We've got a customer who rents out demo equipment to trade shows and car showrooms. They want a robot arm that plugs an EV charging plug into a car inlet by itself, plus a test inlet on a stand so that it can run all day without a car. It must find the inlet, push with no more than 100 N and feel when the plug isn't going in. A full run, from looking to plugged in and back, should take under 10 seconds. The plug and inlet are SAE J3400, and the path to the plug must be rated for 80 A. With the charging gear off they'll also hire it out as a plain arm: 3 kg on an ISO 9409-1-50-4-M6 flange, 750 mm out from the shoulder, with the elbow able to swing clear of people while the tool holds still. Their staff teach it by leading it by hand.

It works indoors, IP40 for the arm. What stands on the table has to fit 1.1 x 0.5 m, and the lot must stay under 35 kg because two people set it up every week. Crews are rough and in a hurry, so getting at the bolts and connectors can't need special tools. It runs from our existing controller cabinet: 48 V, fused at 15 A. It mustn't drop when the power goes.

We'd build 100 a year. I'd like parts and labour under $15,000 each. We're a small machine builder, so there's no money for hard tooling at that volume, and our largest print bed is 350 mm square.

## Design

**Two jobs for one arm**

The plain arm sets the shoulder: 3 kg at full stretch. The charging job sets the wrist: 100 N along the plug, which hangs below the last joint. Hire work adds knocks, weekly lifting and hurried hands.

Six axes would place the plug. But with the tool held still, a six-axis arm has only a few fixed elbow positions, and the brief wants the elbow to swing clear. So there are seven axes, with a roll joint in the upper arm.

The elbow's pivot stands 82.5 mm off both arm axes. Folded nearly flat, the two 110 mm tubes lie about 165 mm apart on centre, with about 55 mm between them. With 316 mm of upper arm and 384 mm of forearm, the reach from shoulder to tool face is 327 + 393 + 138 = 858 mm.

**What each joint must hold**

The payload alone asks 3 x 9.81 x 0.858 = 25 N m of the shoulder. Links and plug head bring that to an estimated 85 N m.

| Axis | Worst demand | Rated / peak |
|---|---|---|
| A1 | no weight; 100 N sideways at 0.75 m is 75 N m | 87 / 120 N m |
| A2 | about 85 N m | 87 / 120 |
| A3 | about 50 N m, forearm out sideways | 75 / 110 |
| A4 | about 55 N m: 100 N x 0.31 m of plug push, plus the forearm | 75 / 110 |
| A5 | under 10 N m | 16 / 37 |
| A6 | 100 N x 0.146 m = 14.6 N m, with the head's weight about 18 | 16 / 37 |
| A7 | little: the push line crosses its axis | 16 / 37 |

A6 therefore runs over its rating while the plug goes in, and the controller must ease the push once it is home.

**Seven joints from two motors**

Finished actuators would save design time, but seven of them would take too much of the $15,000. I buy frameless motors, strain-wave gears, brakes and sensors, and turn the housings here in 6061-T6. Two motor sizes serve all seven joints. A1 and A2 get a longer high-torque gear, because the flat set's 75 N m doesn't hold the shoulder. A5 puts the small motor behind the large bearing, since it carries the whole forearm.

At 100:1, 87 N m asks 87 / (100 x 0.75) = 1.16 N m of a motor rated at 1.2. The joint's 150°/s is 2,500 rpm at the motor.

Crossed rollers, 60 x 76 x 8 mm on A1 to A5, take thrust and tilt in one bearing. A strain-gauge disc between gear and output feels the inlet, and lets staff lead the arm by hand. Spring-applied brakes on the motor shafts hold every joint without power: 1.0 x 100 = 100 N m against A2's 85, and 0.22 x 100 = 22 against A6's 18. A latch pin would hold too, but a friction brake can also slip before the sensor is overloaded. At up to 145 N m against 150 that isn't sure, so the brake's spread must be measured.

**Shells that carry the load**

Turned tubes with separate covers would need brackets at every offset. Instead each link but the last, which is turned, is a cast shell, split lengthwise and closed on the collars of its modules. Strength is easy in the plain tube: 120 N m on a 110 mm tube with a 4 mm wall gives about 3.5 MPa. The elbow's inner corners are the hard spot. They get root radii of 2 and 3 mm and thickened walls, and I estimate 111 MPa there at A4's peak, against a yield of about 165. Fatigue isn't shown: each plug-in brings about half of that, and cast A356-T6 endures only about 60 MPa. The load swing must be worked out, and the corner thickened if it fails.

Die casting needs tools that 100 arms can't pay for. Milling one arm half from solid starts with a 7 kg block and makes mostly chips. Sand-cast A356 needs only patterns: eleven serve the sixteen castings, because shoulder and upper arm share theirs, and so do the two links at the elbow. It asks for draft, and for milled seats where accuracy matters. Each collar lies with a flat on a milled pad, and dowels and screwed lugs carry the torque. Where a half must follow two modules already set, it takes one round hole and one slot.

Wrist and forearm shells come from the machine with some square edges, which would cut the hands that lead or lift the arm. Their exposed outer edges are filed to a radius of about 1 mm before painting, for a little more labour.

**Keeping the charger's copper out of the joints**

Each joint is hollow, with an 11.7 mm lined tube. That passes the 48 V cores, the bus lead and their plugs one after the other. The charger's cores are 8 mm each, so two side by side already need 16 mm. They go outside, in a 35 mm conduit 1,795 mm long, which slides through bell mouths on two clamps and bends to no less than 105 mm radius.

The price is range. With the conduit on, A1 is held to -20 to 45° and A5 to ±20°. For plain-arm hire the conduit and head come off.

Inside, each lead that crosses a joint makes a coil round the joint's axis before it is clipped to the output, so the twist spreads over a long free length. A round driver board, 68 mm across, sits behind each motor, so only power and bus run on from joint to joint.

**The plug head**

The tool flange is the ISO face, so the head is just another tool. A milled adapter carries a camera plate and a bent 6 mm bracket in 5052, all on the same two dowels. Camera and plug thus keep their places to each other when a crew changes the head. The plug's push bends the bracket's two 14 mm prongs with 100 x 16 / 168 = 9.5 MPa. The printed head shells are only covers.

The plug blocks the camera's view from about 9° under the camera's axis. So the arm looks from a distance first, measures square on, lifts the plug into line and goes in by feel.

**A foot for weekly set-up**

A 15 mm base plate bolts to the table. The arm stands on it by an 8 mm foot plate with two dowels and four M8, so it lifts off and returns to the same place. The covers are printed in PETG and held by magnets on steel screw heads, so the foot's bolts and connectors are uncovered without tools. The foot box is 420 mm long and the bed 350, so it is split. A slot runs from the split to the conduit, so the end slides off with the conduit in place.

The test inlet sits in a printed block on two lengths of 45 mm aluminium profile. Their printed foot is bolted from under the table.

**Building and mending it**

Each module is built and run on the bench, where its zero is stored. The arm then grows outward: one half shell on the last output, the next module laid in, leads plugged, the other half closed. At the elbow, modules bring some of the caps with them, and A5 slides in last. Head, conduit and covers go on last. A tired joint comes out as a module. On the bench, with two encoder rings unclamped, brake and motor draw off the gear.

**Check against the brief**

- 3 kg at 750 mm: not shown yet. The shoulder needs about 85 of its 87 N m at 858 mm with the head still on. That margin is thin: the links must be weighed, the torque worked out again and the arm load-tested.
- Elbow swings with the tool still: met as a plain arm; with the conduit on, A3 has only -15 to 30°.
- No more than 100 N of push: to be tested. The arm can give 100 N within A6's peak torque, not its lasting rating; keeping to that limit rests on the torque sensors and the controller.
- Finding the inlet and feeling a bad entry: to be tested.
- Under 10 s: the planned moves and pauses add to 6.8 s; to be tested.
- Running all day: open. Eight hours at 10 s a run make 2,880 matings, and EV couplers are usually proved for 10,000, which is about 3.5 such days. Plug and inlet must be proved for longer or their regular replacement planned and costed; motor heat needs an endurance run, and the elbow's fatigue must be worked out.
- 80 A: plug, socket and 16 mm² cores are chosen for it; heating in the conduit is to be tested.
- ISO flange, J3400: met, by four M6 on a 50 mm circle with a 31.5 mm recess, and a plug and inlet bought as J3400.
- Table space: met, 919 x 420 mm of 1,100 x 500. The elbow leans out beyond that at the rear, above the table.
- Under 35 kg: to be weighed; the estimate is 27.5 kg.
- IP40: to be tested. The foot covers leave gaps of about 2 mm round the base and aren't counted.
- 48 V, 15 A: to be tested. A1 and A2 together at full torque and speed take about 13 A, so the controller must plan moves within the fuse. The buyer must confirm that the cabinet has the battery, chopper and three extra feeds.
- No drop without power: brakes on all seven axes; to be tested.
- Led by hand: sensors and grip provide for it; to be tested.
- No special tools for access: met, by the magnetic covers and ordinary keys and drivers.
- $15,000: not costed; quotes and labour hours must be added up before release. Shared modules, sand castings and printed covers serve it.

One need is missed, and must be met before release:

- No joint has a mechanical end stop, so limits rest on the controller, and a fault there could drive the arm into someone or tear its leads. A second, independent circuit must watch each joint's angle, speed and torque, with closer limits while the conduit is on, and cut the motors and close the brakes early enough to stop in time. The model doesn't have it. Still to be worked out are how it senses the joints apart from the driver boards, and how far each joint runs on at full speed and load, which sets how long before the limit it must act.

Weak spots still open: collars have 0.03 mm of play on their pads, whose effect at the tool must be worked out. The clamp post has a thin sliver, which must be thickened, and one hole in the elbow's tube cap starts on a slope and needs a flat.

design.py (build123d, millimetres) builds the pieces and their assembly, and ends with product, the parts list, where each made piece names the folder of its shop programs. Part 1 of 4:

FILE: design.py
"""Automatic EV charging robot: a seven-axis arm with torque sensors, a plug head, an outside conduit and a test inlet."""

import functools
import math
from bisect import bisect
from collections import defaultdict
from itertools import accumulate
from types import SimpleNamespace as Sizes

from build123d import *


# ---------------------------------------------------------------- the arm's skeleton
PLATE_T = 15
SHOULDER_H, UPPER_ARM, ELBOW_OFFSET, FOREARM, WRIST_OFFSET, FLANGE_DROP = 333, 316, 82.5, 384, 88, 107
ARM_LEG = 193  # from the shoulder's axis to the seam of a roll joint
BASE_H, ELBOW_LEG = SHOULDER_H - ARM_LEG, UPPER_ARM - ARM_LEG
FORE_LEG = FOREARM - ELBOW_LEG
WRIST_SEAM, FLANGE_SEAM = 12, 52  # A6's seam from the arm's plane, A7's from the wrist centre
POSE = (5, -56, 1, -151.5, -1, 101, 0)
LIMITS = ((-166, 166), (-105, 105), (-166, 166), (-176, -7), (-165, 165), (25, 265), (-175, 175))
SPEEDS = (150, 150, 150, 150, 301, 239, 301)
RATIO = 100

# ---------------------------------------------------------------- screws: pitch, tap drill, clearance hole and head
METRIC = {2: Sizes(pitch=0.4, core=1.6, clear=2.4, head=3.8), 3: Sizes(pitch=0.5, core=2.5, clear=3.4, head=5.5), 4: Sizes(pitch=0.7, core=3.3, clear=4.5, head=7),
          5: Sizes(pitch=0.8, core=4.2, clear=5.5, head=8.5), 6: Sizes(pitch=1, core=5, clear=6.6, head=10), 8: Sizes(pitch=1.25, core=6.8, clear=9, head=13)}
RUN_OUT = 5  # pitches that a blind hole is drilled past its thread
SUNK = {3: 6.72, 4: 8.96, 5: 11.2, 8: 17.92}  # ISO 10642 heads
EDGE = 0.4  # lead-in chamfer
SLIP = 0.02  # off a pilot's diameter
BOND = 0.06  # off the diameter of what is bonded in
TIGHT = 0.01  # on a bearing's seat, k5
WASHER_T, TOOTHED_T = 1.6, 1
LUG = Sizes(stud=5, eye=11, t=1.5, barrel=7, reach=(9, 20), lead=6)  # the earth bonds: 10 mm2
DOWEL_SLIP, SEAT_SLIP = 0.02, 0.03  # ISO 2338 m6: pressed into a reamed hole, and sliding in one reamed so far over size; the second in the castings
DOWEL_RUN = 1  # a slot is so much longer than its dowel is thick
CLOCK = Sizes(d=4, deep=4)  # the dowel that clocks a screwed flange: it goes so deep into each side
POSITION = 0.025  # the zone that holds the axis of such a flange's pilot, and that of its dowel hole

# ---------------------------------------------------------------- cast shells
WALL, SEAM, DRAFT, LUG_DRAFT = 4, 0.4, 2, 1
# Where a shell holds a module's collar: two lugs screwed to the collar's ears, and a pad under the flat on its crown, with two dowels
# Lugs and dowels carry the joint's torque and its tilt by their form: 120 N m presses a large seat's dowels with 35 MPa, or with 115 where it turns the pair and the lugs' friction isn't counted
# In a link with two collars the half that goes on first sets both modules; the other follows them by one round hole and one slot
# A collar clears the raw cast wall by about 2, and its pockets the lugs by 1.5 or more. Only its two ears have a wider land (diameter, half width), which lies in the lugs' spot faces
BIG_SEAT = Sizes(r=55, collar=97, land=(100, 4), ear=46, ear_half=9, at=15, lug=11, pocket=15, screw=4, length=16, recess=8, head_at=16.5, lip_at=21, crown=45, pad=(14, 40), dowel=(8, 12), pitch=26, proud=5.4)
SMALL_SEAT = Sizes(r=44, collar=75, land=(78, 3.5), ear=35, ear_half=8, at=11, lug=9, pocket=13, screw=3, length=12, recess=6.5, head_at=13.5, lip_at=19, crown=34.5, pad=(12, 31), dowel=(6, 10), pitch=20, proud=4.5)
PAD_PLAY, DOWEL_ROOM, NIP = 0.03, 0.4, 0.02  # the lugs stand proud by the nip, so that they bear before the rims
SPOT_FACE = Sizes(d=12, run=4, deep=1.5)  # on each lug
BOSS_D, BOSS_SCREW, BOSS_THREAD = 10, 25, 10  # the M4 screws from one half into the other
# Their places in the parting plane: x, y, the way to the wall, and the side on which the head lies
BOSSES = {"base": [(-54, 62, 171, -1), (54, 62, 9, -1)], "arm": [(-46, -133, 180, 1), (50, -136, -12, 1), (90, -59.5, -33, 1)],
          "forearm": [(-39, -208, 158, 1), (72, -174, -28, 1), (63, -84, 180, 1)], "wrist": [(46, 60.8, 128, -1), (-35, 0, 180, 1)],
          "elbow": [(80, -42.5, -77, 1)], "barrel cap": [(80, -42.5, -77, 1)], "tube cap": []}
FOLLOWERS = {"arm": -1, "forearm": 1}  # the halves that go on second
RELIEF = Sizes(at=3.4, long=14, deep=16)  # a flat on the arm shells' first boss clears the A3 motor by 0.6
CAP_BOSSES, CAP_SCREW, CAP_THREAD = [(46, -62, 0), (-46, -62, 180)], 30, 15  # two M4 from each elbow shell into its tube cap
THROUGH_SCREW, LUG_THREAD = 35, 10.7  # the shoulder covers one of the upper arm's ears, so that ear has one M4 from the front, through to the rear half
REACH_HOLE = Sizes(d=10, out=1, lug=39)  # through the elbow's ball, to the ear screw in its neck
BLIND = Sizes(cap=14, waist=10.6, barb=12, t=1.2)  # the white silicone grommet that shuts it
A6_DEEPER = 10.5  # the A6 module sits back from its seam, so that its flange just enters the wrist
LIP_SHIFT = 2.5  # a second plunge, so far outward, takes the feather edge off each recess
# Rows: inner edge x, y; outer edge x, y; half height; fullness inside and outside; place of the crest
ARM_ROWS = [(-55, -197, 55, -197, 55, 2, 2, .5), (-55, -168, 55, -168, 55, 2, 2, .5), (-55, -140, 59, -138, 55, 2, 2, .5), (-53, -116, 69, -110, 55, 2, 2, .5),
            (-43, -94, 85, -82, 55, 2, 2, .5), (-20, -74, 103, -55, 55, 2, 2, .5), (2, -66, 119, -26, 55, 2, 2.2, .5), (9, -63, 128, 5, 55, 2, 2.5, .5),
            (11, -60, 122, 33, 55, 2, 2.6, .53), (11, -57, 100, 51, 55, 2, 2.3, .53), (9, -56, 68, 55, 55, 2, 2, .5), (4, -55, 32, 55, 55, 2, 2, .5), (-4, -55, -4, 55, 55, 2, 2, .5)]
FORE_ROWS = [(-55, -265, 55, -265, 55, 2, 2, .5), (-55, -238, 55, -238, 55, 2, 2, .5), (-50, -210, 62, -212, 51, 2, 2, .5), (-26, -184, 75, -187, 43, 2, 2.2, .55),
             (22, -164, 89, -161, 35, 2.2, 2.4, .55), (47, -142, 100, -135, 31, 2.6, 2.5, .5), (53, -108, 111, -102, 30, 3, 2.6, .5), (55, -74, 119, -68, 31, 3, 2.6, .5),
             (55, -56, 124, -38, 37, 2.6, 2.5, .5), (52, -49, 125, -8, 45, 2.4, 2.5, .6), (47, -47, 119, 22, 46, 2.2, 2.6, .58), (41, -46, 100, 42, 46, 2, 2.4, .53),
             (32, -46, 70, 46, 46, 2, 2, .5), (20, -46, 38, 46, 46, 2, 2, .5), (6, -46, 6, 46, 46, 2, 2, .5)]
WRIST_ROWS = [(44, -56, 132, -56, 44, 2, 2, .5), (44, -38, 132, -38, 44, 2, 2, .5), (32, -20, 132, -20, 44, 2, 2, .56), (14, 0, 133, 0, 45, 2, 2, .62),
              (5, 25, 131, 25, 44, 2, 2, .64), (11, 46, 128, 46, 42, 2, 2, .62), (32, 62, 125, 62, 38, 2, 2, .56), (48, 75, 121, 75, 34, 2, 2, .52), (55, 84, 116, 84, 30, 2, 2, .5)]
WRIST_TOP, KEYPAD_X, KEYPAD_SEAT, KEYPAD_D = 79, 86, 48, 62
WRIST_BARREL = Sizes(r=46, draft=0.02, straight=28, depth=58, wall_at=4, hole=38, spot=9)
# Rows: height, half width, reach to the front, reach to the rear
BASE_ROWS = [(4, 72, 71, 154), (40, 66, 65, 150), (72, 61, 60, 130), (98, 57, 57, 90), (116, 55, 55, 63), (130, 55, 55, 56), (144, 55, 55, 55)]
FOOT_T, FOOT_BOSS = 8, (14, 16)
FOOT_SCREWS = {1: [(-57, 52), (57, 52), (-27, 126), (27, 126)], -1: [(-44, -43), (44, -43)]}  # rear and front half
SOCKET_AT, SOCKET_THREAD, SOCKET_FACE, SOCKET_SPOT = 36, 20, 145, 30
ELBOW = Sizes(bulb=-59, blend=26, nose=(27, 30), straight=50, rim=(46, 99), depth=110, edge=8, scoop=57, lip=-2)
# The tube cap's inner edge as x, y, radius: it goes round the neck, and on the scoop's side its seam rises in an arc
CAP_EDGE, CAP_SWEEP = [(70, -56.5, 0), (36, -56.5, 20), (24, -63.5, 25), (-14, -63.5, 30), (-34, -44, 12), (-70, -44, 0)], Sizes(x=-38, start=-92, r=66, corner=10, boss=14)
# On the barrel's side the elbow's bending runs round the corner of the cap's cut-out. That corner has a root radius, and a cheek thickens the wall behind it from inside
CAP_ROOT, CHEEK = 3, Sizes(x=42, y=-52, z=4, flat=28, d=68)
# A4's torque runs round the corner where the scoop and its lip meet the barrel's end face. A root radius runs round the lip's rounded edge there, and a heel (y, z) fills the crotch behind it
SCOOP_ROOT, LIP_ROUND, HEEL = 2, 3, [(-18, 31), (-5, 0), (5, 0), (5, 31)]

# ---------------------------------------------------------------- joint modules, z toward the output from the seam
# face: that of the crossed rollers. roller, seal, ring (the circular spline), stator and rotor: diameters, then widths or heights. Screw rings: circle, angles, size, length
# wells: so deep the motor's end windings lie in the housing's floor and in the end shield, round the bearings' bosses
# With a friction of 0.15, the large rings of screws carry 170 to 200 N m and the small ones 50 to 85
# A brake holds the rated torque. Back-driven through the gear it slips at 135 to 145 N m (small: 37), within what sensor and screws bear
LARGE = Sizes(name="Large", seat=BIG_SEAT, od=97, face=2, back=-27, bore=70, roller=(60, 76, 8), seal=(65, 71), clamp_screws=(87, range(18, 360, 36)),
              front=24, cup=72, floor=9, hub_end=-4.5, relief=44, sensor=64, sensor_end=-12, sensor_screws=(51, 10, 4, 20), spigot=20, boss=40, boss_z=(-12, -15), flex_screws=(30, 9, 5, 10),
              gear="flat, size 25", cam=62, cam_t=7, ring=85, ring_z=(-22, -29), ring_screws=(76, 12, 3, 12), head_room=83, motor_screws=91, clock=0, can=84, shield_screws=78.5,
              stator=(73, 50), stack=20, overhang=3.5, wells=(3.5, 2.5), rotor=(30, 49), brake=66, holds=1.0, rated=75, peak=110,
              grams=dict(roller=(50, 40), gear=(120, 50, 70), motor=(295, 140), brake=(160, 12), sensor=110))
# A1 and A2 have the same parts round a high-torque gear with a longer cup
LONG = Sizes(**vars(LARGE) | dict(name="Long", gear="high torque, size 25", back=-44, ring_z=(-36, -46), ring_screws=(76, 12, 3, 16), rated=87, peak=120, grams=dict(gear=(170, 90, 110))))
SMALL = Sizes(name="Small", seat=SMALL_SEAT, od=74, face=1, back=-20, bore=47.5, roller=(40, 51, 5), seal=(44, 49), clamp_screws=(60, range(30, 360, 60)),
              front=12, cup=40, floor=8, hub_end=-3, relief=27, sensor=44, sensor_end=-9, sensor_screws=(33, 10, 3, 16), spigot=18, boss=30, boss_z=(-9, -11.5), flex_screws=(23, 12, 3, 8),
              gear="flat, size 17", cam=42, cam_t=5, ring=60, ring_z=(-17, -22), ring_screws=(54, [22.5 + 45 * k for k in range(8)], 3, 10), head_room=60, motor_screws=68, clock=0, can=62, shield_screws=56,
              stator=(50, 36), stack=10, overhang=3, wells=(0, 0), rotor=(28, 35), brake=50, holds=0.22, rated=16, peak=37,
              grams=dict(roller=(15, 12), gear=(50, 20, 30), motor=(75, 22), brake=(80, 12), sensor=45))
# A5 carries the forearm on the large crossed rollers, and turns it with the small gear and motor
FRONT = ("seat", "od", "face", "bore", "roller", "seal", "clamp_screws", "front", "cup", "floor", "hub_end", "relief", "sensor", "sensor_end", "sensor_screws")
ROLL = Sizes(**vars(SMALL) | {key: vars(LARGE)[key] for key in FRONT} | dict(name="Roll", back=-25, boss_z=(-14, -16.5), ring_z=(-22, -27), clock=-90, grams=dict(sensor=105)))
ROLL_WEB = -13  # the Roll housing's bore steps down there, to carry the small ring
ROTOR_BEARING, TUBE_BEARING = ("6705", 25, 32, 4, 27.6), ("6702", 15, 21, 4, 17.6)  # bore, outside, width, and where the rings part
BEARING_BOSS = ROTOR_BEARING[2] + 4
TUBE_SEAL = (15, 20, 3)  # in the rotor shaft's nose: it shuts the gear's grease off from brake and encoders
CLAMP_T, SEAL_T, MOTOR_FLANGE, SHIELD_T, SHIELD_FLOOR, SPRING_T, FLEX_WALL = 3.5, 3, 9, 3, 1.5, 1, 0.75
WAVE_SPRING = Sizes(rims=(28.4, 31.6), t=0.3, waves=5, free=1.5)  # behind the rear rotor bearing; it is drawn free, into that and the end shield
# The clamp ring stands off its housing, and the flange's hub off the sensor, by a gap, so that their screws bear on the rollers' rings, which may be 0.12 under width
CLAMP_GAP, CLAMP_LIP = 0.2, 1
# The wave generator's H7 bore is pressed on an r6 nose, which holds it against the gear's thrust and is ground with the bearing seats. With the play of the front bearing and of the ring gear (h6), it stands within 0.015 of the gear's axis
FRONT_PLAY, RING_PLAY = 0.02, 0.01
SHAFT = Sizes(bore=18, nose=23, press=0.035, nose_flat=11, shoulder=27, tail=23.4, tail_flat=11.75)
TUBE_D, TUBE_BORE, TUBE_PLAY, LEAD_NOTCH = 15, 13, 0.01, 4
HUB_RELIEF = 1  # the flange stands clear of the torque sensor's hub, which must twist freely
STUB_D = 4.5  # the sensor's socket, which stands through the flange
LINER = Sizes(d=12.9, bore=11.7, collar=16, t=0.6)  # in each tube, against chafing; a power plug is 11 across corners
BRAKE = Sizes(long=11, flange=2, bore=26, disc=40, disc_at=2.5, disc_t=1.5, spigot=28)
# Behind the brake's magnet, from the end shield: the motor's ring, the reading board, the joint's ring and the driver board
ENCODER = Sizes(d=36, disc=0.7, hub=4, lip=0.5, slit=1, screw=8, motor_at=-16, reader=(-16.5, -17.5), joint_at=-18, tube_bearing=-11)
BOARD = Sizes(at=-24, d=68, flat=28, t=1.6, hole=13, screws=45, length=20)
MOTOR_ANGLES, SHIELD_ANGLES, BOARD_ANGLES = (35, 145, 215, 325), range(45, 360, 90), (75, 205, 278)
OUTPUT = Sizes(d=62, screws=52, angles=range(30, 360, 60), wall=5)  # the small modules' output face: six M4, and a dowel on their circle, at 0
A6_CLOCK, A7_CLOCK = 180, 90  # where that dowel lies in the wrist and in the flange link
OPEN_POCKET = 24
for m, front, motor, gear in ((LARGE, LARGE, LARGE, LARGE), (LONG, LARGE, LARGE, LONG), (SMALL, SMALL, SMALL, SMALL), (ROLL, LARGE, SMALL, SMALL)):
    m.front_of, m.motor_of, m.gear_of = front, motor, gear  # whose parts it shares
    m.top = m.face - CLAMP_LIP - CLAMP_GAP  # of the gear housing
    m.motor_floor = m.ring_z[1] - 3.5
    m.bearing_at = m.motor_floor - 1.5 - ROTOR_BEARING[3]
    m.stack_top = m.bearing_at + m.wells[0] - 1 - m.overhang
    m.stack_end = m.stack_top - m.stack
    m.rotor_seat = (m.stack_top - m.wells[0], m.stack_end + m.wells[1])  # on the shaft
    m.can_end = m.rotor_seat[1] - 5.5
    m.end = m.can_end - SHIELD_T  # the face that carries the brake
    m.tube = (m.floor - 1.5, m.end + ENCODER.joint_at - ENCODER.disc - ENCODER.hub + ENCODER.lip)
# Sockets on the driver board: x, y, the way that the mouth faces, how far that way the wires leave the plug, and their height over the underside
PLUGS = {"power in": (-9.6, -19, -90, 15, 4.2), "power out": (-14.5, 14.2, 0, 16, 4.2), "motor": (17.2, -12.4, -90, 15, 4.2), "bus out": (-28.6, 0.5, 0, 4.5, 3.7), "sensor": (15, 21.3, -90, 5, 3.7),
         "tool": (-20.6, -18.2, None, 0, 11.4), "bus in": (-26.5, 0.5, -90, 5, -2.1), "brake": (22.5, -15.7, -90, 5, -2.1), "encoder": (-10, 24, 90, 4, -2.1)}
# The leads through each joint, on the board's axes: place and diameter. A slit rubber grip holds them at the board. From there they run free through the tube and round a
# service loop, a coil on the joint's axis, to a clip on the output. Laid at the middle of the range, they are turned by 220 to 320 degrees a metre at its ends
LANES = {"plus": (0.6, 2.9, 2.4), "minus": (0.6, -2.9, 2.4), "bus": (-3, 0, 2.4), "sensor": (3.4, 0, 1.8)}
GRIP_SQUEEZE = 0.3  # on a lead's diameter
CLIP = Sizes(bore=5.4, d=8.6, wide=9, reach=8.5, t=1, angles=(324, 324, 324, 324, 324, 30, 330))  # it lies under the screw at that angle on each joint's output

# ---------------------------------------------------------------- flange link, z along A7 from the wrist centre
FLANGE = Sizes(d=88, joint=78, shoulder=98, bell=76, spigot=68, pocket=60, pocket_end=91, screws=77, head_at=93.5)
FLANGE_ANGLES = [22.5 + 90 * k for k in range(4)]
TOOL = Sizes(d=63, recess=31.5, deep=6, circle=50, dowel=6)  # ISO 9409-1-50-4-M6
TOOL_ANGLES = range(45, 360, 90)
PORT = Sizes(at=86, angle=-90, d=12, long=12)  # M8 socket for a hand
GRIP = Sizes(angle=135, reach=83, root=(59, 97), tip=(69, 93), wide=26, screws=(75, 87), seat=50, lead=81, button=(56, 78), sunk=5)
BAND = Sizes(z=(8, 17), angles=(90, 295), t=2.2)

# ---------------------------------------------------------------- plug head, in the same frame
ADAPTER = Sizes(flats=66, end=123, screws=36, head_at=116, dowels=[(20, -8), (-20, 8)], dowel=14, deep=6)  # the dowels hold camera plate and bracket to each other; the second stands in a slot in both
HEAD = Sizes(x=(-33, 106), wide=66, bottom=177, raised=(38, 111), wall=3, round=2, screw_at=4, screws=[(-26.5, 170.5), (-26.5, 138.5), (99.5, 170.5), (45, 118)], fixings=[(-15, 130), (57, 158)])
CAMERA_PLATE = Sizes(t=4, side=50, corner=8, tongue=30, end=101, slot=(42, 62, 5), screws=[(93, -9), (93, 9)])
BRACKET = Sizes(t=6, wide=56, back=-25, face=60, end=170, bend=9, fork=(28, 28), earth=(-15, -17))  # fork: where it begins, and its width
PLUG = Sizes(at=146, wide=40, high=36, tip=163, flange=(54, 36, 6), screws=(42, 6, 17), drop=4, neck=26, housing=((5, 45), (-13, 29.5), (134, 172)))
PLUG_PINS = [(10, -10, -8), (10, 10, -8), (5, 0, 12), (3, -8, 10), (3, 8, 10)]
CAMERA = Sizes(at=119, wide=46, high=8, deep=20, window=(36, 6))
GLAND = Sizes(at=(24, 153), neck=32, boss=38, d=44, bend=40, turn=45, lean=11)
CONDUIT_D = 35  # over its corrugations, which are left smooth
# DC plus, DC minus and earth of 16 mm2; pilot, proximity and the contacts' thermistors; the camera's lead, insulated for 1000 V
CORES = [Sizes(d=8, lane=(2.4, -4.1)), Sizes(d=8, lane=(2.4, 4.1)), Sizes(d=8, lane=(-4.7, 0)), Sizes(d=5, lane=(7.7, 0)), Sizes(d=3.5, lane=(-3.5, -6))]
CLAMP = Sizes(at=-94, wide=52, t=16, foot=50, centre=107, hole=38, flare=3, lap=84, leg=6, screw_at=91)  # the conduit slides through their bell mouths
TIE = Sizes(wide=7.6, t=1.6, bite=0.4, bridge=(41, 20), head=(12, 6))  # the bridge inside the post, its centre and radius

# ---------------------------------------------------------------- foot, covers and inlet stand, on the floor
BOX = Sizes(x=(0, 192), y=(-170, 250), seam=137, high=135, wall=4, round=8, hole=(135, 178))
# The conduit leaves the foot box by a bell mouth that stands on the base plate. The cover has a slot to its seam, which the guide's tongue fills
GUIDE = Sizes(d=50, skirt=57, foot=6, bore=37, mouth=46, bell=88, play=0.3, notch=(8, 13))
COVER = Sizes(x=(-98, 0), y=138, high=32, wall=3, notch=72)
PLATE = Sizes(front=-93, half=120, gap=1, bolts=[(-60, -100), (-60, 100), (60, -135), (168, -72), (160, 110), (50, 210)], lead=(165, -128), lead_d=32, earth=(55, 178))
ARM_PLUG = Sizes(out=24, mouth=40, thread=23, d=28, long=62, lead=11)  # the base's angled socket and the controller's plug
# The charger's socket. Each well, at x, y: its diameter, its pin's diameter and how far under the rim that pin ends
CHARGER = Sizes(d=50, flange=(70, 5), screws=60, high=45, lead_at=13, deep=24, wells=[(-11, 8, 11, 6, 8), (11, 8, 11, 6, 8), (0, -10, 11, 6, 3), (-15, -9, 9, 5, 12), (15, -9, 9, 5, 12)])
FOOT_PLATE = Sizes(x=(-76, 158), y=78, round=14, bolts=[(-62, -64), (-62, 64), (110, -64), (110, 64)], dowels=[(-40, 0), (110, 0)], dowel=(6, 20))  # the second dowel stands in a slot
MAGNET = Sizes(d=10, t=3, column=14)  # the covers lift off without a tool
COVER_COLUMNS = {"box": [(14, -156), (178, -156), (14, 123), (178, 123)], "end": [(14, 151), (178, 151), (14, 236), (178, 236)], "front": [(-82, -110), (-12, -110), (-82, 110), (-12, 110)]}
STAND = Sizes(at=(-625, 16), foot=(85, 264, 20), socket=4, post=45, posts=(-44, 90), block=(80, 236, 301, 431), hump=(22, 130), lid=2, wall=5, floor=10, inlet=364, key_hole=6.2)
STAND_BOLTS = [(STAND.posts[0] + x, y) for x in (-30, 30) for y in (-55, 55)]  # M6 from under the table
INSERT = Sizes(d=7, long=12, hole=14)
INLET = Sizes(d=69, tab=(52, 51), deep=35, proud=3, seat=14, flange=(84, 76), screws=(68, 60))
WEB = Sizes(t=1.5, high=9, fork=1, angles=(-90, 22, 158))  # the inlet's web between the contacts, and the plug's slot for it


# ================================================================ helpers
def ring_of(d, angles):
    """Points on a circle: at the given angles, or so many of them from 0."""
    angles = [360 * k / angles for k in range(angles)] if isinstance(angles, int) else angles
    return [(d / 2 * math.cos(math.radians(a)), d / 2 * math.sin(math.radians(a))) for a in angles]


def frame(origin, x, z):
    return Location(Plane(origin, x_dir=x, z_dir=z))


FLIP = Rot(180, 0, 0)
ELBOW_AXIS = Pos(0, 0, ELBOW_OFFSET) * Rot(0, 90, 0)


def pin(d, low, high):
    return Solid.make_cylinder(d / 2, high - low, Plane.XY.offset(low))


def tapped(size, thread):
    """A blind tapped hole from z = 0 down, with the tap drill's run-out and point."""
    m = METRIC[size]
    deep, r = thread + RUN_OUT * m.pitch, m.core / 2
    return turned([(0, 0), (size / 2, 0), (size / 2, -thread), (r, -thread), (r, -deep), (0, -deep - r * math.tan(math.radians(20)))])


def turned(points):
    """A solid of revolution about z from (radius, z) points."""
    with BuildPart() as part:
        with BuildSketch(Plane.XZ):
            Polygon(*points, align=None)
        revolve(axis=Axis.Z)
    return part.part


def cut(tool, places):
    """Takes the tool out of the part being built at each place."""
    if places:
        add([place * tool for place in places], mode=Mode.SUBTRACT)


def on(points, z=0, turn=Location()):
    return [Pos(x, y, z) * turn for x, y in points]


def rounded(corners):
    """An outline from clockwise corners: x, y, radius."""
    with BuildSketch(mode=Mode.PRIVATE) as outline:
        Polygon(*[corner[:2] for corner in corners[::-1]], align=None)
        for x, y, r in corners:
            if r:
                fillet(outline.vertices().sort_by_distance((x, y))[0], r)
    return outline.sketch


# ================================================================ skins
def arch(a, b, high, n_a, n_b, crest):
    """One section of a link: from edge a over the crest to edge b, run on below the parting."""
    a, b = Vector(*a), Vector(*b)
    middle, fine = a + (b - a) * crest, []
    for k in range(121):
        t = k * math.pi / 120
        end, n = (a, n_a) if k <= 60 else (b, n_b)
        fine.append(middle + (end - middle) * abs(math.cos(t)) ** (2 / n) + Vector(0, 0, high * math.sin(t) ** (2 / n) if 0 < k < 120 else 0))
    run = [0, *accumulate((q - p).length for p, q in zip(fine, fine[1:]))]
    spots = [(bisect(run, s := run[-1] * k / 12) - 1, s) for k in range(1, 12)]
    upper = [a, *(fine[i] + (fine[i + 1] - fine[i]) * ((s - run[i]) / (run[i + 1] - run[i])) for i, s in spots), b]
    below = [Vector(p.X, p.Y, -p.Z) for p in (upper[2], upper[1], upper[-2], upper[-3])]
    points = below[:2] + upper + below[2:]
    return Wire([Edge.make_spline(points, parameters=list(range(len(points)))), Edge.make_line(points[-1], points[0])])


def even(rows, count):
    """Rows at even steps, on curves through the given ones that never overshoot them."""
    steps = [math.dist(p[:2], q[:2]) + math.dist(p[2:5], q[2:5]) for p, q in zip(rows, rows[1:])]
    rates = [[(v - u) / h for u, v in zip(p, q)] for p, q, h in zip(rows, rows[1:], steps)]
    slopes = [rates[0], *([2 * p * q / (p + q) if p * q > 0 else 0 for p, q in zip(a, b)] for a, b in zip(rates, rates[1:])), rates[-1]]
    out = []
    for i in range(count):
        s, k = i * sum(steps) / (count - 1), 0
        while k < len(steps) - 1 and s > steps[k]:
            s, k = s - steps[k], k + 1
        t, h = s / steps[k], steps[k]
        out.append([(1 + 2 * t) * (1 - t) ** 2 * a + t * (1 - t) ** 2 * h * p + t * t * (3 - 2 * t) * b + t * t * (t - 1) * h * q for a, b, p, q in zip(rows[k], rows[k + 1], slopes[k], slopes[k + 1])])
    return out


def lofted(rows, side, wall=0):
    """Half of a link on that side of the parting plane; with a wall, the room in it."""
    rows, sections = even(rows, 2 * len(rows) + 2), []
    crest = lambda r: (r[0] + (r[2] - r[0]) * r[7], r[1] + (r[3] - r[1]) * r[7])
    for k, r in enumerate(rows):
        p, q = rows[max(k - 1, 0)], rows[min(k + 1, len(rows) - 1)]
        ways = [Vector(q[i] - p[i], q[i + 1] - p[i + 1]).normalized() * inward for i, inward in ((0, wall), (2, -wall))]
        roof = wall * math.hypot(1, (q[4] - p[4]) / math.dist(crest(p), crest(q)))
        sections.append(arch(*((r[i] + w.Y, r[i + 1] - w.X) for i, w in zip((0, 2), ways)), r[4] - roof, *r[5:]))
    solid = Solid.make_loft(sections)
    return solid if side > 0 else mirror(solid, Plane.XY, mode=Mode.PRIVATE)


def base_body(side, wall=0):
    return lofted([(-w, y, w, y, rear if side > 0 else front, 2, 2, .5) for y, w, front, rear in BASE_ROWS], side, wall)


@functools.cache
def elbow_body(wall=0):
    """A roll tube that ends in a ball, blended into the barrel that stands off it."""
    e, r = ELBOW, BIG_SEAT.r - wall
    with BuildPart() as tube:
        with BuildSketch():
            with BuildLine():
                Polyline((0, e.bulb + r), (0, -ELBOW_LEG - 4), (r, -ELBOW_LEG - 4), (r, e.bulb))
                RadiusArc((r, e.bulb), (0, e.bulb + r), -r)
            make_face()
        revolve(axis=Axis.Y)
    with BuildPart() as barrel:
        with BuildSketch(Plane.XZ) as profile:
            with BuildLine():
                Polyline((0, e.depth - wall), (0, wall - e.nose[0]), corner := (r, wall - e.nose[0]), (r, e.straight))
                TangentArc((r, e.straight), rim := (e.rim[0] - 0.75 * wall, e.rim[1] - 0.85 * wall), tangent=(0, 1))
                TangentArc((0, e.depth - wall), rim, tangent=(1, 0))
            make_face()
            fillet(profile.vertices().sort_by_distance(rim)[0], e.edge - wall)
            fillet(profile.vertices().sort_by_distance(corner)[0], e.nose[1] - wall)
        revolve(axis=Axis.Z)
    with BuildPart() as body:
        add(Rot(0, 90, 0) * tube.part)
        add(ELBOW_AXIS * barrel.part)
        fillet(body.edges().filter_by(GeomType.BSPLINE), e.blend + wall)
    return body.part


def wrist_body(side, wall=0):
    """The A7 tube with the keypad's tower, and the barrel on A6: domed on the far side, flat and scooped toward the forearm."""
    b, r = WRIST_BARREL, WRIST_BARREL.r - wall
    with BuildPart() as body:
        add(lofted(WRIST_ROWS, side, wall))
        if side > 0:
            with BuildSketch(Plane.XZ.rotated((0, 0, 180))):
                with BuildLine():
                    Polyline((0, b.depth - wall), (0, -8), (r - 8 * b.draft, -8), (r, 0), shoulder := (r - b.straight * b.draft, b.straight))
                    Spline(shoulder, (0.72 * r, b.depth - 7 - wall), (0, b.depth - wall), tangents=[(-b.draft, 1), (-1, 0)])
                make_face()
            revolve(axis=Axis.Z)
        else:
            add(Rot(0, 0, 180) * turned([(0, 8), (r - 8 * b.draft, 8), (r, 0), (r - (WRIST_SEAM + 4) * b.draft, -WRIST_SEAM - 4), (0, -WRIST_SEAM - 4)]))
    return body.part


# ================================================================ half shells
def post(d, foot, draft=DRAFT):
    """A boss from the height foot up to the wall, run into the wall beside it."""
    with BuildPart() as boss:
        with BuildSketch(Plane.XY.offset(foot)):
            with Locations((4, 0)):
                SlotCenterToCenter(8, d)
        extrude(amount=55, taper=-draft)
    return boss.part


def cradle(seat, stock, thick):
    """The pad on which the flat of a collar lies."""
    with BuildPart() as pad:
        with BuildSketch(Plane.XY.offset(seat.crown - 2)):
            Rectangle(*seat.pad)
        extrude(amount=22, taper=-DRAFT)
        Cylinder(seat.land[0] / 2 + thick, 40, rotation=(0, 90, 0), mode=Mode.INTERSECT)
        split(bisect_by=Plane.XY.offset(seat.crown + PAD_PLAY - 0.64 * stock))
    return pad.part


def dowel_places(seat):
    return [seat.middle * Pos(0, way * seat.size.pitch / 2, seat.size.crown) for way in (1, -1)]


def dowel_hole(size, run=0):
    """A dowel's hole in a pad, with its lead-in; with a run, a slot toward the link's other end."""
    d = size.dowel[0] + SEAT_SLIP
    with BuildPart() as hole:
        with BuildSketch(Plane.XY.offset(PAD_PLAY + EDGE)) as outline:
            SlotCenterToCenter(run, d, rotation=90) if run else Circle(d / 2)
        extrude(amount=size.proud + DOWEL_ROOM - PAD_PLAY - EDGE)
        extrude(outline.sketch, amount=-2 * EDGE, taper=-45)
    return hole.part


def seat_at(x, y, heading, side, size, z=0, deeper=0):
    """A joint's seam on a shell: x of the frame points into the shell, z to its dome."""
    place = Pos(x, y, z) * Rot(0, 0, heading) * (FLIP if side < 0 else Location())
    seat = Sizes(place=place, size=size, middle=place * Pos(size.at + deeper, 0), ears=[place * Pos(size.at + deeper, way * size.ear) * Rot(0, 0, way * 90) for way in (1, -1)])
    seat.holes, seat.slots, seat.spare = dowel_places(seat), [], []
    return seat


def bosses_at(spots, side, z=0):
    return [Pos(x, y, z) * Rot(0, 0, heading) * (FLIP if side < 0 else Location()) for x, y, heading, *_ in spots]


def beyond_end(place, r, stock, far=12):
    """What lies outside an open end; a casting's stock there has draft."""
    draft = 1 if stock else 0
    return place * Pos(SEAM - 0.6 * stock - r * math.tan(math.radians(draft)), 0) * Rot(0, draft - 90, 0) * pin(2 * max(r, far), 0, far)


def slab(side, z, stock):
    """All that lies on the other side of a flat parting."""
    return Pos(0, 0, z - side * (stock + 100)) * Solid.make_box(700, 700, 200, Plane((-350, -350, -100)))


def tube_cap_plan(grow, draft=0):
    """Where the elbow's tube cap lies, seen along its screws."""
    with BuildPart() as plan:
        with BuildSketch(Plane.XY.offset(-10)):
            add(rounded([(-70, -160, 0), *CAP_EDGE[::-1], (70, -160, 0)]))
            if grow:
                offset(amount=grow, kind=Kind.INTERSECTION)
        extrude(amount=85, taper=draft)
    return plan.part


def under_sweep(grow=0, gap=0):
    """What the shell keeps on the scoop's side, under the arc of the seam; the cap leaves a gap to it at the arc's end."""
    s, end = CAP_SWEEP, CAP_EDGE[-1][1]
    with BuildPart() as horn:
        with BuildSketch(Plane.YZ.offset(s.x)):
            with Locations((s.start, -12)):
                Rectangle(end - s.start + 8, 60, align=Align.MIN)
            with BuildSketch(mode=Mode.PRIVATE) as way:
                with Locations((s.start, s.r)):
                    Circle(s.r - grow)
                with Locations((end - grow - gap, 0)):
                    Rectangle(60, 300, align=(Align.MIN, Align.CENTER), mode=Mode.SUBTRACT)
                fillet(way.vertices().sort_by_distance((end, 0))[0], s.corner - grow + 5 * gap)
            add(way.sketch, mode=Mode.SUBTRACT)
        extrude(amount=-37)
    return horn.part


def cap_root(gap=0):
    """What the shell keeps in the corner on the barrel's side; the cap leaves a gap to it."""
    (out, edge, _), (inner, _, _) = CAP_EDGE[:2]
    with BuildPart() as root:
        with BuildSketch(Plane.YZ.offset(inner)):
            with Locations((edge - gap - CAP_ROOT, CAP_ROOT)):
                Rectangle(CAP_ROOT, CAP_ROOT, align=(Align.MIN, Align.MAX))
                Circle(CAP_ROOT, mode=Mode.SUBTRACT)
        extrude(amount=out - inner)
    return root.part


def tube_cap_space(stock):
    """What the elbow shell leaves to its tube cap."""
    return (tube_cap_plan(-stock) - slab(1, 0, -stock)) - under_sweep(stock) - cap_root()


def scoop_space(stock):
    """What the elbow shell leaves to the other link: the scoop for its barrel, and the flat on the lip."""
    with BuildPart() as space:
        with BuildSketch(Plane.YZ.offset(SEAM - stock)) as outline:
            with Locations((0, ELBOW_OFFSET)):
                Circle(ELBOW.scoop - stock)
            with Locations((ELBOW.lip, 0)):
                Rectangle(70, 70, align=Align.MIN)
            fillet(outline.vertices().sort_by_distance((ELBOW.lip, ELBOW_OFFSET - ELBOW.scoop))[0], LIP_ROUND)
        extrude(amount=-80)
        fillet(space.faces().sort_by(Axis.X)[-1].edges(), SCOOP_ROOT)
    return space.part


WRIST_TOP_END, KEYPAD_AT = Pos(KEYPAD_X, WRIST_TOP + SEAM) * Rot(0, 0, -90), Pos(KEYPAD_X, WRIST_TOP) * Rot(-90, 0, 0)
CHEEK_AT = Pos(CHEEK.x, CHEEK.y, CHEEK.z) * Rot(0, 90, 0)
A6_AT = -WRIST_SEAM - A6_DEEPER
A6_FACE = A6_AT + SMALL.front
A6_CLIP = Rot(0, 0, A6_CLOCK + CLIP.angles[5]) * Pos(OUTPUT.screws / 2, 0, A6_FACE + OUTPUT.wall)


def half_shell(link, side, covered=False):
    """The sizes of one half of a link; side is the way that its dome points. covered: the shoulder lies over one of its ears."""
    s = Sizes(link=link, side=side, ends=[], parting=0, cap_bosses=[], swept=[], buried=[], turned_round=[])
    if link == "base":
        s.body, s.seats = functools.partial(base_body, side), [seat_at(0, BASE_H, -90, side, BIG_SEAT)]
        s.ends = [(Pos(0, FOOT_T - SEAM) * Rot(0, 0, 90) * (FLIP if side < 0 else Location()), max(BASE_ROWS[0][3 if side > 0 else 2], BASE_ROWS[0][1]) + 6)]
        s.feet = [Pos(x, FOOT_T, z) * Rot(90, 0, 0) for x, z in FOOT_SCREWS[side]]
    elif link == "arm":
        s.body, s.seats = functools.partial(lofted, ARM_ROWS, side), [seat_at(0, -ARM_LEG, 90, side, BIG_SEAT), seat_at(0, 0, 0, side, BIG_SEAT)]
        s.turned_round = s.seats[1].ears[:1] * covered
    elif link == "forearm":
        s.body = functools.partial(lofted, FORE_ROWS, side)
        s.seats = [seat_at(0, -FORE_LEG, 90, side, BIG_SEAT), seat_at(WRIST_SEAM, 0, 0, side, SMALL_SEAT, deeper=A6_DEEPER)]
    elif link == "wrist":
        s.body, s.seats = functools.partial(wrist_body, side), [seat_at(WRIST_OFFSET, -FLANGE_SEAM, 90, side, SMALL_SEAT)]
        s.ends = [(WRIST_TOP_END * (FLIP if side < 0 else Location()), 45)]
    else:
        tube, barrel = seat_at(0, -ELBOW_LEG, 90, side, BIG_SEAT), seat_at(0, 0, 0, side, BIG_SEAT, z=ELBOW_OFFSET)
        s.body, s.seats = elbow_body, {"elbow": [tube, barrel], "tube cap": [tube], "barrel cap": [barrel]}[link]
        s.parting = 0 if link == "tube cap" else ELBOW_OFFSET
        s.cap_bosses, s.buried = bosses_at(CAP_BOSSES, side) * (link != "barrel cap"), barrel.ears[:1] * (link == "elbow")
        s.swept = s.cap_bosses[1:] * (link == "elbow")  # this boss runs on up to the arc of the seam
    if FOLLOWERS.get(link) == side:
        root, tip = s.seats
        root.spare, root.holes = ([place] for place in sorted(root.holes, key=lambda place: place.position.X))
        (tip.spare, tip.slots), tip.holes = ([place] for place in sorted(tip.holes, key=lambda place: place.position.Y)), []
    s.heads, s.threads = (bosses_at([spot for spot in BOSSES[link] if spot[3] == way], side, s.parting) for way in (side, -side))
    s.plain = s.heads * (link == "wrist" and side > 0)  # a recess in the dome leaves no feather edge
    s.ends += [(seat.place, seat.size.r + 4) for seat in (s.seats[:1] if link == "elbow" else s.seats)]
    return s


def skin_and_room(s, stock=0):
    """A half shell's outer body and the room in it, with so much stock on the faces that are machined."""
    with BuildPart() as room:
        add(s.body(WALL))
        for seat in s.seats:
            lug = post(seat.size.lug, seat.size.ear_half - SPOT_FACE.deep, LUG_DRAFT)
            cut(lug, [ear for ear in seat.ears if ear not in s.buried])
            cut(lug & pin(40, 0, REACH_HOLE.lug), [ear for ear in seat.ears if ear in s.buried])
            cut(cradle(seat.size, stock, 4 if s.link == "elbow" else 16), [seat.middle])
        cut(post(BOSS_D, -3), s.heads + s.threads + [boss for boss in s.cap_bosses if boss not in s.swept])
        cut(post(BOSS_D - 0.8, -CAP_SWEEP.boss), s.swept)
        if s.link == "base":
            cut(pin(FOOT_BOSS[0], -FOOT_BOSS[1], 8), s.feet)
            if s.side > 0:
                cut(pin(SOCKET_SPOT + 8, SOCKET_FACE - 8, SOCKET_FACE + 10), [Pos(0, SOCKET_AT)])
        if s.link == "elbow":
            r, mouth, band = ELBOW.scoop + WALL, BIG_SEAT.r - WALL + 0.3, BIG_SEAT.at + 8  # the barrel's wall runs on across the neck, to carry the cradle
            cut(turned([(0, -80), (r, -80), (r, SEAM + WALL), (mouth + WALL, SEAM + 2 * WALL), (mouth + WALL, band), (mouth, band), (mouth, -4), (0, -4)]), [ELBOW_AXIS])
            cut(Solid.make_cone(CHEEK.flat / 2, CHEEK.d / 2, BIG_SEAT.r - CHEEK.x), [CHEEK_AT])
            with BuildSketch(Plane.YZ):
                Polygon(*HEEL, align=None)
            extrude(amount=band, both=True, mode=Mode.SUBTRACT)
        if s.link == "wrist":
            cut(turned([(KEYPAD_SEAT / 2, -WALL - 1), (70, -WALL - 1), (70, 20), (KEYPAD_SEAT / 2, 20)]), [KEYPAD_AT])
            cut(pin(2 * (WRIST_BARREL.r + 2 + WALL), WRIST_BARREL.wall_at, 60), [FLIP] * (s.side < 0))
    with BuildPart() as skin:
        add(s.body())
        for place, r in s.ends:
            add(beyond_end(place, r, stock), mode=Mode.SUBTRACT)
        if s.link == "barrel cap":
            cut(pin(2 * ELBOW.scoop, -80, -5), [ELBOW_AXIS])
        add(slab(s.side, s.parting, stock), mode=Mode.SUBTRACT)
        if s.link == "tube cap":
            add(tube_cap_plan(1.8 * stock - SEAM, 1 if stock else 0), mode=Mode.INTERSECT)
        if s.link == "elbow":
            add(tube_cap_space(stock), mode=Mode.SUBTRACT)
            add(scoop_space(stock), mode=Mode.SUBTRACT)
        if s.link == "wrist" and s.side < 0:
            r, floor = WRIST_BARREL.r + 2, WRIST_SEAM - SEAM + stock
            add(FLIP * turned([(0, floor), (r, floor), (r + 1, floor + 40), (0, floor + 40)]), mode=Mode.SUBTRACT)
    return skin.part, room.part


def screw_way(size, lip=True):
    """Recess and clearance hole for a screw that goes toward the parting."""
    with BuildPart() as way:
        add(pin(METRIC[size.screw].clear, -1, size.head_at))
        add(pin(size.recess, size.head_at, 62))
        if lip:
            add(Pos(LIP_SHIFT, 0) * pin(size.recess, size.lip_at, 62))
    return way.part


def spot_face(height):
    with BuildPart() as spot:
        with BuildSketch(Plane.XY.offset(-1)):
            SlotCenterToCenter(SPOT_FACE.run, SPOT_FACE.d, rotation=90)
        extrude(amount=height + 1)
    return spot.part


def shell(link, side, covered=False):
    s = half_shell(link, side, covered)
    skin, room = skin_and_room(s)
    with BuildPart() as half:
        add(skin)
        add(room, mode=Mode.SUBTRACT)
        if link == "tube cap":
            add([under_sweep(gap=SEAM), cap_root(SEAM)], mode=Mode.SUBTRACT)
            cut(FLIP * tapped(4, CAP_THREAD), s.cap_bosses)
        for seat in s.seats:
            size = seat.size
            cut(spot_face(size.ear_half - NIP), seat.ears)
            cut(dowel_hole(size), seat.holes)
            cut(dowel_hole(size, DOWEL_RUN), seat.slots)
            cut(screw_way(size), [ear for ear in seat.ears if ear not in s.buried + s.turned_round])
        cut(Pos(0, 0, BIG_SEAT.ear_half - NIP) * FLIP * tapped(4, LUG_THREAD), s.turned_round)
        cut(pin(METRIC[4].clear, 0, BIG_SEAT.head_at) + Pos(REACH_HOLE.out, 0) * pin(REACH_HOLE.d, BIG_SEAT.head_at, ELBOW_OFFSET + BIG_SEAT.r), s.buried)
        cut(screw_way(BIG_SEAT, lip=not s.plain), s.heads + s.cap_bosses * (link == "elbow"))
        cut(pin(METRIC[4].clear, -CAP_SWEEP.boss, 0), s.swept)
        cut(FLIP * tapped(4, BOSS_THREAD), s.threads)
        if link == "arm":
            with Locations(bosses_at(BOSSES[link], side)[0] * Pos(-RELIEF.at, 0)):
                Box(BOSS_D, RELIEF.long, 2 * RELIEF.deep, align=(Align.MAX, Align.CENTER, Align.CENTER), mode=Mode.SUBTRACT)
        if link == "base":
            cut(tapped(5, 10), s.feet)
        if (link, side) == ("base", 1):
            cut(pin(SOCKET_SPOT, 0, 10) + pin(SOCKET_THREAD, -10, 0), [Pos(0, SOCKET_AT, SOCKET_FACE)])
        if (link, side) == ("wrist", -1):  # its flat wall is screwed to the A6 flange
            cut(pin(OUTPUT.d, -5, 0) + pin(WRIST_BARREL.hole, 0, 10), [Pos(0, 0, A6_FACE)])
            cut(pin(METRIC[4].clear, -1, OUTPUT.wall) + pin(WRIST_BARREL.spot, OUTPUT.wall, 10), on(ring_of(OUTPUT.screws, OUTPUT.angles), A6_FACE))
            cut(pin(CLOCK.d + DOWEL_SLIP, -1, 8), on(ring_of(OUTPUT.screws, [A6_CLOCK]), A6_FACE))
            with BuildSketch(Plane(A6_CLIP)):
                SlotCenterPoint((-CLIP.reach / 2, 0), (0, 0), SPOT_FACE.d)
            extrude(amount=5, mode=Mode.SUBTRACT)
    return half.part


def make_blind_grommet():
    """As it sits in the elbow's ball, from the ball's centre; its skin is closed."""
    outer, inner, hole = BIG_SEAT.r, BIG_SEAT.r - WALL, half_shell("elbow", -1).buried[0] * Pos(REACH_HOLE.out, 0)
    axis = Pos(hole.position.X, hole.position.Y - ELBOW.bulb)
    with BuildPart() as grommet:
        for d, low, high in ((BLIND.cap, outer, outer + BLIND.t), (BLIND.waist, inner, outer), (BLIND.barb, inner - BLIND.t, inner)):
            add(Rot(90, 0, 0) * (Solid.make_sphere(high) - Solid.make_sphere(low)) & axis * pin(d, -2 * outer, 0))
    return grommet.part


def make_base_shell_rear():
    return shell("base", 1)


def make_base_shell_front():
    return shell("base", -1)


def make_arm_shell_rear():
    return shell("arm", 1)


def make_upper_arm_shell_rear():
    return shell("arm", 1, covered=True)


def make_arm_shell_front():
    return shell("arm", -1)


def make_elbow_shell():
    return shell("elbow", -1)


def make_elbow_tube_cap():
    return shell("tube cap", 1)


def make_elbow_barrel_cap():
    return shell("barrel cap", 1)


def make_forearm_shell_lower():
    return shell("forearm", 1)


def make_forearm_shell_upper():
    return shell("forearm", -1)


def make_wrist_shell_outer():
    return shell("wrist", 1)


def make_wrist_shell_inner():
    return shell("wrist", -1)

# ================================================================ joint modules
def stepped(top, outside, inside=(), edge=EDGE):
    """The section of a turned piece from (diameter, end) steps down from z = top: outer corners are chamfered, low steps are cones."""
    sides = []
    for steps, way in ((outside, 1), (inside or [(0, outside[-1][1])], -1)):
        side = [Vector(steps[0][0] / 2, top)]
        for (d, end), (next_d, _) in zip(steps, steps[1:]):
            rise = way * (next_d - d) / 2
            run = 1.7 * rise * (abs(rise) < 0.7)
            side += [Vector(d / 2, end + max(run, 0)), Vector(next_d / 2, end + min(run, 0))] * (rise != 0)
        sides.append([*side, Vector(steps[-1][0] / 2, steps[-1][1])])
    corners, points = sides[0] + sides[1][::-1], []
    for before, p, after in zip(corners[-1:] + corners, corners, corners[1:] + corners[:1]):
        u, v = p - before, after - p
        size = min(edge, 0.4 * u.length, 0.4 * v.length)
        points += [p - u.normalized() * size, p + v.normalized() * size] if u.cross(v).Z < 0 and u.dot(v) == 0 and p.X > 0 else [p]
    return [(p.X, p.Y) for p in points]


def countersunk(size, deep):
    """The hole for an ISO 10642 screw, from z = 0 down."""
    r, clear = SUNK[size] / 2, METRIC[size].clear / 2
    return turned([(0, 0), (r, 0), (clear, clear - r), (clear, -deep), (0, -deep)])


def ears(seat, z):
    """The floors of a collar's four pockets, z outward."""
    return [Pos(side * seat.ear_half, way * seat.ear, z) * Rot(0, side * 90, 0) for side in (1, -1) for way in (1, -1)]


def crown_pins(seat, z):
    """The floors of a collar's four dowel holes, z outward."""
    return [Pos(side * (seat.crown + seat.proud - seat.dowel[1]), way * seat.pitch / 2, z) * Rot(0, side * 90, 0) for side in (1, -1) for way in (1, -1)]


def crown_flat(m, z):
    """From where to where a collar's flats run: over its width, and out of the piece where that ends near by."""
    low, high = z - m.seat.ear_half, z + m.seat.ear_half
    return (low - 0.5, high + 2) if z > 0 else (low - (3 if low - m.back <= 1 else 0.5), high + 0.5)


def pockets_open(m, z):
    """An output collar's pockets are open to the front, so that a half shell can slide on; the Roll housing's to the rear, so that it slides into the elbow."""
    return 1 if z > 0 else -1 if m is ROLL else 0


def cut_ears(m, z, plain=False):
    """A collar's flats, dowel holes and ears; plain: one ear has a clearance hole."""
    seat, (low, high) = m.seat, crown_flat(m, z)
    cut(Solid.make_box(10, 60, high - low, Plane((seat.crown, -30, low))), [Location(), Rot(0, 0, 180)])
    with BuildPart(mode=Mode.PRIVATE) as bead:  # the land stays on the ears alone
        add(pin(seat.land[0] + 2, z - seat.land[1], z + seat.land[1]) - pin(seat.collar, z - seat.land[1], z + seat.land[1]))
        with Locations((0, 0, z)):
            Box(2 * seat.ear_half, 2 * seat.land[0], 4 * seat.land[1], mode=Mode.SUBTRACT)
    add(bead.part, mode=Mode.SUBTRACT)
    cut(pin(seat.dowel[0], 0, seat.dowel[1]), crown_pins(seat, z))
    cut(pin(seat.pocket, 0, 40), ears(seat, z))
    if way := pockets_open(m, z):
        cut(Solid.make_box(OPEN_POCKET, seat.pocket, 40, Plane((-OPEN_POCKET / 2, -seat.pocket / 2, 0))), ears(seat, z + way * OPEN_POCKET / 2))
    cut(pin(seat.screw, -2 * seat.ear_half, 0), ears(seat, z)[:2])
    cut(pin(METRIC[seat.screw].clear, -2 * seat.ear_half, 0), ears(seat, z)[1:2] * plain)


def collar_steps(m, z, end):
    d, half = m.seat.land
    return [(m.od, z + half), (d, z - half), (m.od, end)]


def gear_housing_section(m):
    bore = [(m.bore, ROLL_WEB), (SMALL.bore, m.ring_z[0])] if m is ROLL else [(m.bore, m.ring_z[0])]
    return stepped(m.top, collar_steps(m, -m.seat.at, m.back), [(m.roller[1] + BOND / 2, m.face - m.roller[2]), *bore, (m.ring, m.back)])


def gear_housing_threads(m):
    """Points, the face that they lie in, its side, and the M3 thread's length."""
    return [(ring_of(*m.clamp_screws), m.top, 1, 6.5), (ring_of(m.motor_screws, [a + m.clock for a in MOTOR_ANGLES]), m.back, -1, 8), (ring_of(*m.ring_screws[:2]), m.ring_z[0], -1, 7)]


def make_gear_housing(m):
    with BuildPart() as housing:
        add(turned(gear_housing_section(m)))
        for points, z, side, thread in gear_housing_threads(m):
            cut(tapped(3, thread), on(points, z, FLIP if side < 0 else Location()))
        if m is ROLL:  # the ring's threads go through the web
            cut(pin(3, m.ring_z[0], ROLL_WEB), on(ring_of(*m.ring_screws[:2])))
        cut_ears(m, -m.seat.at)
    return housing.part


def clamp_ring_section(m):
    lip = m.face - CLAMP_LIP
    return stepped(m.face + CLAMP_T, [(m.od, lip)], [(m.seal[1], m.face + CLAMP_T - SEAL_T), (m.seal[1] - 2, m.face), (m.roller[1] + BOND / 2, lip)])


def make_clamp_ring(m):
    with BuildPart() as ring:
        add(turned(clamp_ring_section(m)))
        cut(countersunk(3, 6), on(ring_of(*m.clamp_screws), m.face + CLAMP_T))
    return ring.part


def output_flange_section(m):
    back, end = m.face + CLAMP_T + 0.5, m.hub_end + CLAMP_GAP
    outside = [*(collar_steps(m, m.seat.at, back) if m is LARGE else [(OUTPUT.d - SLIP, back)]), (m.seal[0], m.face), (m.roller[0] - BOND / 2, end)]
    return stepped(m.front, outside, [(m.cup, m.floor), (TUBE_BORE, m.tube[0]), (TUBE_D + BOND / 2, m.hub_end + HUB_RELIEF), (m.relief, end)])


def stub_place(m):
    return Pos(0, m.sensor_screws[0] / 2)


def make_output_flange(m, plain_ear=False):
    with BuildPart() as flange:
        add(turned(output_flange_section(m)))
        cut(pin(METRIC[m.sensor_screws[2]].clear, m.hub_end, m.floor), on(ring_of(*m.sensor_screws[:2])))
        cut(pin(STUB_D + 0.2, m.hub_end, m.floor), [stub_place(m)])
        if m is LARGE:
            cut_ears(m, m.seat.at, plain_ear)
        else:
            cut(pin(4, m.face, m.front), on(ring_of(OUTPUT.screws, OUTPUT.angles)))
            cut(pin(CLOCK.d, -CLOCK.deep, 0), [Pos(OUTPUT.screws / 2, 0, m.front)])
    return flange.part


def cable_tube_section(m):
    """Ground outside: it runs in the rotor shaft's seal and bearing, and carries the joint's encoder ring."""
    return stepped(m.tube[0], [(TUBE_D - TUBE_PLAY, m.tube[1])], [(TUBE_BORE, m.tube[1])], edge=0.3)


def make_cable_tube(m):
    with BuildPart() as tube:
        add(turned(cable_tube_section(m)))
    return tube.part


def motor_housing_section(m):
    gear = [(m.ring, m.ring_z[1]), (m.head_room, m.motor_floor)] if m.head_room < m.ring else [(m.ring, m.motor_floor)]
    inside = [(ROTOR_BEARING[2] - 3, m.bearing_at + ROTOR_BEARING[3]), (ROTOR_BEARING[2] + FRONT_PLAY, m.bearing_at), (m.stator[0] - 2, m.stack_top), (m.stator[0], m.can_end)]
    return stepped(m.back, [(m.od, m.back - MOTOR_FLANGE), (m.can, m.can_end)], gear + inside)


def winding_well(m, deep):
    """The room for an end winding, from z = 0 down."""
    return pin(m.stator[0] - 2, -deep, 0) - pin(BEARING_BOSS, -deep, 0)


def make_motor_housing(m):
    with BuildPart() as housing:
        add(turned(motor_housing_section(m)))
        if m.wells[0]:
            cut(winding_well(m, m.wells[0]), [Pos(0, 0, m.bearing_at) * FLIP])
        cut(pin(METRIC[3].clear, -MOTOR_FLANGE, 0), on(ring_of(m.motor_screws, MOTOR_ANGLES), m.back))
        cut(tapped(3, 7), on(ring_of(m.shield_screws, SHIELD_ANGLES), m.can_end, FLIP))
        with Locations((m.can / 2, 0, m.can_end)):  # for the motor's lead
            Box(20, LEAD_NOTCH, 2 * (LEAD_NOTCH + 1.5), mode=Mode.SUBTRACT)
    return housing.part


def end_shield_section(m):
    seat = m.end + SHIELD_FLOOR + SPRING_T + ROTOR_BEARING[3]
    return stepped(seat, [(BEARING_BOSS, m.can_end + 1), (m.stator[0] - SLIP, m.can_end), (m.can, m.end)], [(ROTOR_BEARING[2] + SLIP, m.end + SHIELD_FLOOR), (BRAKE.spigot, m.end)])


def make_end_shield(m):
    with BuildPart() as shield:
        add(turned(end_shield_section(m)))
        cut(pin(METRIC[3].clear, m.end, m.can_end + 1), on(ring_of(m.shield_screws, SHIELD_ANGLES)))
        if m.wells[1]:
            cut(winding_well(m, m.wells[1]), [Pos(0, 0, m.can_end + 1)])
            with Locations((m.can / 2, 0, m.can_end + 1)):  # for the motor's lead, in line with the housing's notch
                Box(20, LEAD_NOTCH, 2 * m.wells[1], mode=Mode.SUBTRACT)
    return shield.part


def rotor_shaft_section(m):
    _, bore, _, wide, _ = ROTOR_BEARING
    rear, end = m.end + SHIELD_FLOOR + SPRING_T, m.end + ENCODER.motor_at
    outside = [(SHAFT.nose + SHAFT.press, m.ring_z[1]), (bore - 0.2, m.bearing_at + wide + 0.5), (bore + TIGHT, m.bearing_at), (SHAFT.shoulder, m.bearing_at - 1), (m.rotor[0] + 3, m.rotor_seat[0]),
               (m.rotor[0] - BOND, m.rotor_seat[1]), (SHAFT.shoulder, rear + wide), (bore + TIGHT, rear), (bore - 0.2, end + ENCODER.disc + ENCODER.hub), (SHAFT.tail - SLIP, end)]
    inside = [(TUBE_SEAL[1], m.ring_z[0] - TUBE_SEAL[2]), (SHAFT.bore, m.end + ENCODER.tube_bearing + TUBE_BEARING[3]), (TUBE_BEARING[2] + BOND / 2, end)]
    return stepped(m.ring_z[0], outside, inside)


def rotor_shaft_flats(m):
    """For the wave generator and the brake disc: distance from the axis, from z, to z."""
    return [(SHAFT.nose_flat, m.ring_z[1], m.ring_z[0]), (SHAFT.tail_flat, m.end + ENCODER.motor_at + ENCODER.disc + ENCODER.hub, m.end - 1)]


def make_rotor_shaft(m):
    with BuildPart() as shaft:
        add(turned(rotor_shaft_section(m)))
        for x, low, high in rotor_shaft_flats(m):
            with Locations((x, 0, low)):
                Box(5, 20, high - low, align=(Align.MIN, Align.CENTER, Align.MIN), mode=Mode.SUBTRACT)
    return shaft.part


def make_driver_board():
    with BuildPart() as board:
        with BuildSketch():
            Circle(BOARD.d / 2)
            Circle(BOARD.hole / 2, mode=Mode.SUBTRACT)
            with Locations((0, BOARD.flat)):  # it passes the barrel's wall in the elbow
                Rectangle(BOARD.d, BOARD.d, align=(Align.CENTER, Align.MIN), mode=Mode.SUBTRACT)
            with Locations(*ring_of(BOARD.screws, BOARD_ANGLES)):
                Circle(1.6, mode=Mode.SUBTRACT)
        extrude(amount=BOARD.t)
    return board.part


# ---------------------------------------------------------------- bought for the modules
def female(size, points, top, bottom, pitch=None):
    return [{"male": False, "d": size, "pitch": pitch or METRIC[size].pitch, "from": [x, y, top], "to": [x, y, bottom]} for x, y in points]


def bearing_ring(inside, outside, low, wide):
    return turned(stepped(low + wide, [(outside, low)], [(inside, low)]))


def make_ball_ring(bearing, outer):
    """The balls are drawn as a ridge in the outer ring, which runs in the inner ring's groove"""
    _, bore, outside, wide, split = bearing
    balls = turned([(split / 2 + 0.2, wide / 2 - 1), (split / 2 + 0.2, wide / 2 + 1), (split / 2 - 0.6, wide / 2 + 0.7), (split / 2 - 0.6, wide / 2 - 0.7)])
    with BuildPart() as ring:
        add(bearing_ring(*((split, outside) if outer else (bore, split)), 0, wide))
        add(balls, mode=Mode.ADD if outer else Mode.SUBTRACT)
    return ring.part


def make_roller_ring(m, outer):
    bore, outside, wide = m.roller
    middle = (bore + outside) / 2
    return bearing_ring(*((middle, outside) if outer else (bore, middle)), m.face - wide, wide)


def lip_seal(shaft, bore, top):
    """Its lip points down, toward the grease."""
    a, b = shaft / 2, bore / 2 + 0.1
    return turned([(b, top), (b, top - SEAL_T), (b - 0.8, top - SEAL_T), (b - 0.8, top - 0.8), (a + 1.2, top - 0.8), (a + 0.5, top - 2.6), (a - 0.15, top - 2.2), (a + 0.5, top)])


def make_lip_seal(m):
    return lip_seal(*m.seal, m.face + CLAMP_T)


def make_tube_seal():
    return lip_seal(*TUBE_SEAL[:2], SEAL_T)


def sensor_threads(m):
    return [*female(m.sensor_screws[2], ring_of(*m.sensor_screws[:2]), m.hub_end, m.sensor_end), *female(m.flex_screws[2], ring_of(*m.flex_screws[:2]), m.boss_z[0], m.hub_end)]


def make_torque_sensor(m):
    hub = [(m.boss, m.boss_z[0])] * (m.boss_z[0] < m.sensor_end)
    with BuildPart() as sensor:
        add(turned(stepped(m.hub_end, [(m.roller[0] - SLIP, m.face - m.roller[2]), (m.sensor, m.sensor_end), *hub, (m.spigot - SLIP, m.boss_z[1])], [(TUBE_D + 0.6, m.boss_z[1])])))
        add(stub_place(m) * pin(STUB_D, m.hub_end, m.floor))
        cut(pin(STUB_D - 1.3, m.floor - 4, m.floor), [stub_place(m)])
        for thread in sensor_threads(m):
            cut(pin(thread["d"], *sorted((thread["from"][2], thread["to"][2]))), [Pos(*thread["from"][:2])])
    return sensor.part


def make_flexspline(m):
    top, end = m.boss_z
    with BuildPart() as cup:
        add(turned(stepped(top, [(m.boss, end + FLEX_WALL), (m.cam + 2 * FLEX_WALL, m.ring_z[1])], [(m.spigot, end), (m.cam, m.ring_z[1])])))
        cut(pin(METRIC[m.flex_screws[2]].clear, end, top), on(ring_of(*m.flex_screws[:2])))
    return cup.part


def make_circular_spline(m):
    with BuildPart() as ring:
        add(bearing_ring(m.cam + 2 * FLEX_WALL + 0.2, m.ring - RING_PLAY, m.ring_z[1], m.ring_z[0] - m.ring_z[1]))
        cut(pin(METRIC[3].clear, *m.ring_z[::-1]), on(ring_of(*m.ring_screws[:2])))
    return ring.part


def keyed_disc(d, bore, flat, low, high):
    with BuildPart() as disc:
        with BuildSketch(Plane.XY.offset(low)):
            Circle(bore / 2)
            with Locations((flat, 0)):
                Rectangle(bore, bore, align=(Align.MIN, Align.CENTER), mode=Mode.SUBTRACT)
        hole = extrude(amount=high - low, mode=Mode.PRIVATE)
        add(pin(d, low, high))
        add(hole, mode=Mode.SUBTRACT)
    return disc.part


def make_wave_generator(m):
    return keyed_disc(m.cam - 0.2, SHAFT.nose, SHAFT.nose_flat + 0.03, m.ring_z[1], m.ring_z[1] + m.cam_t)
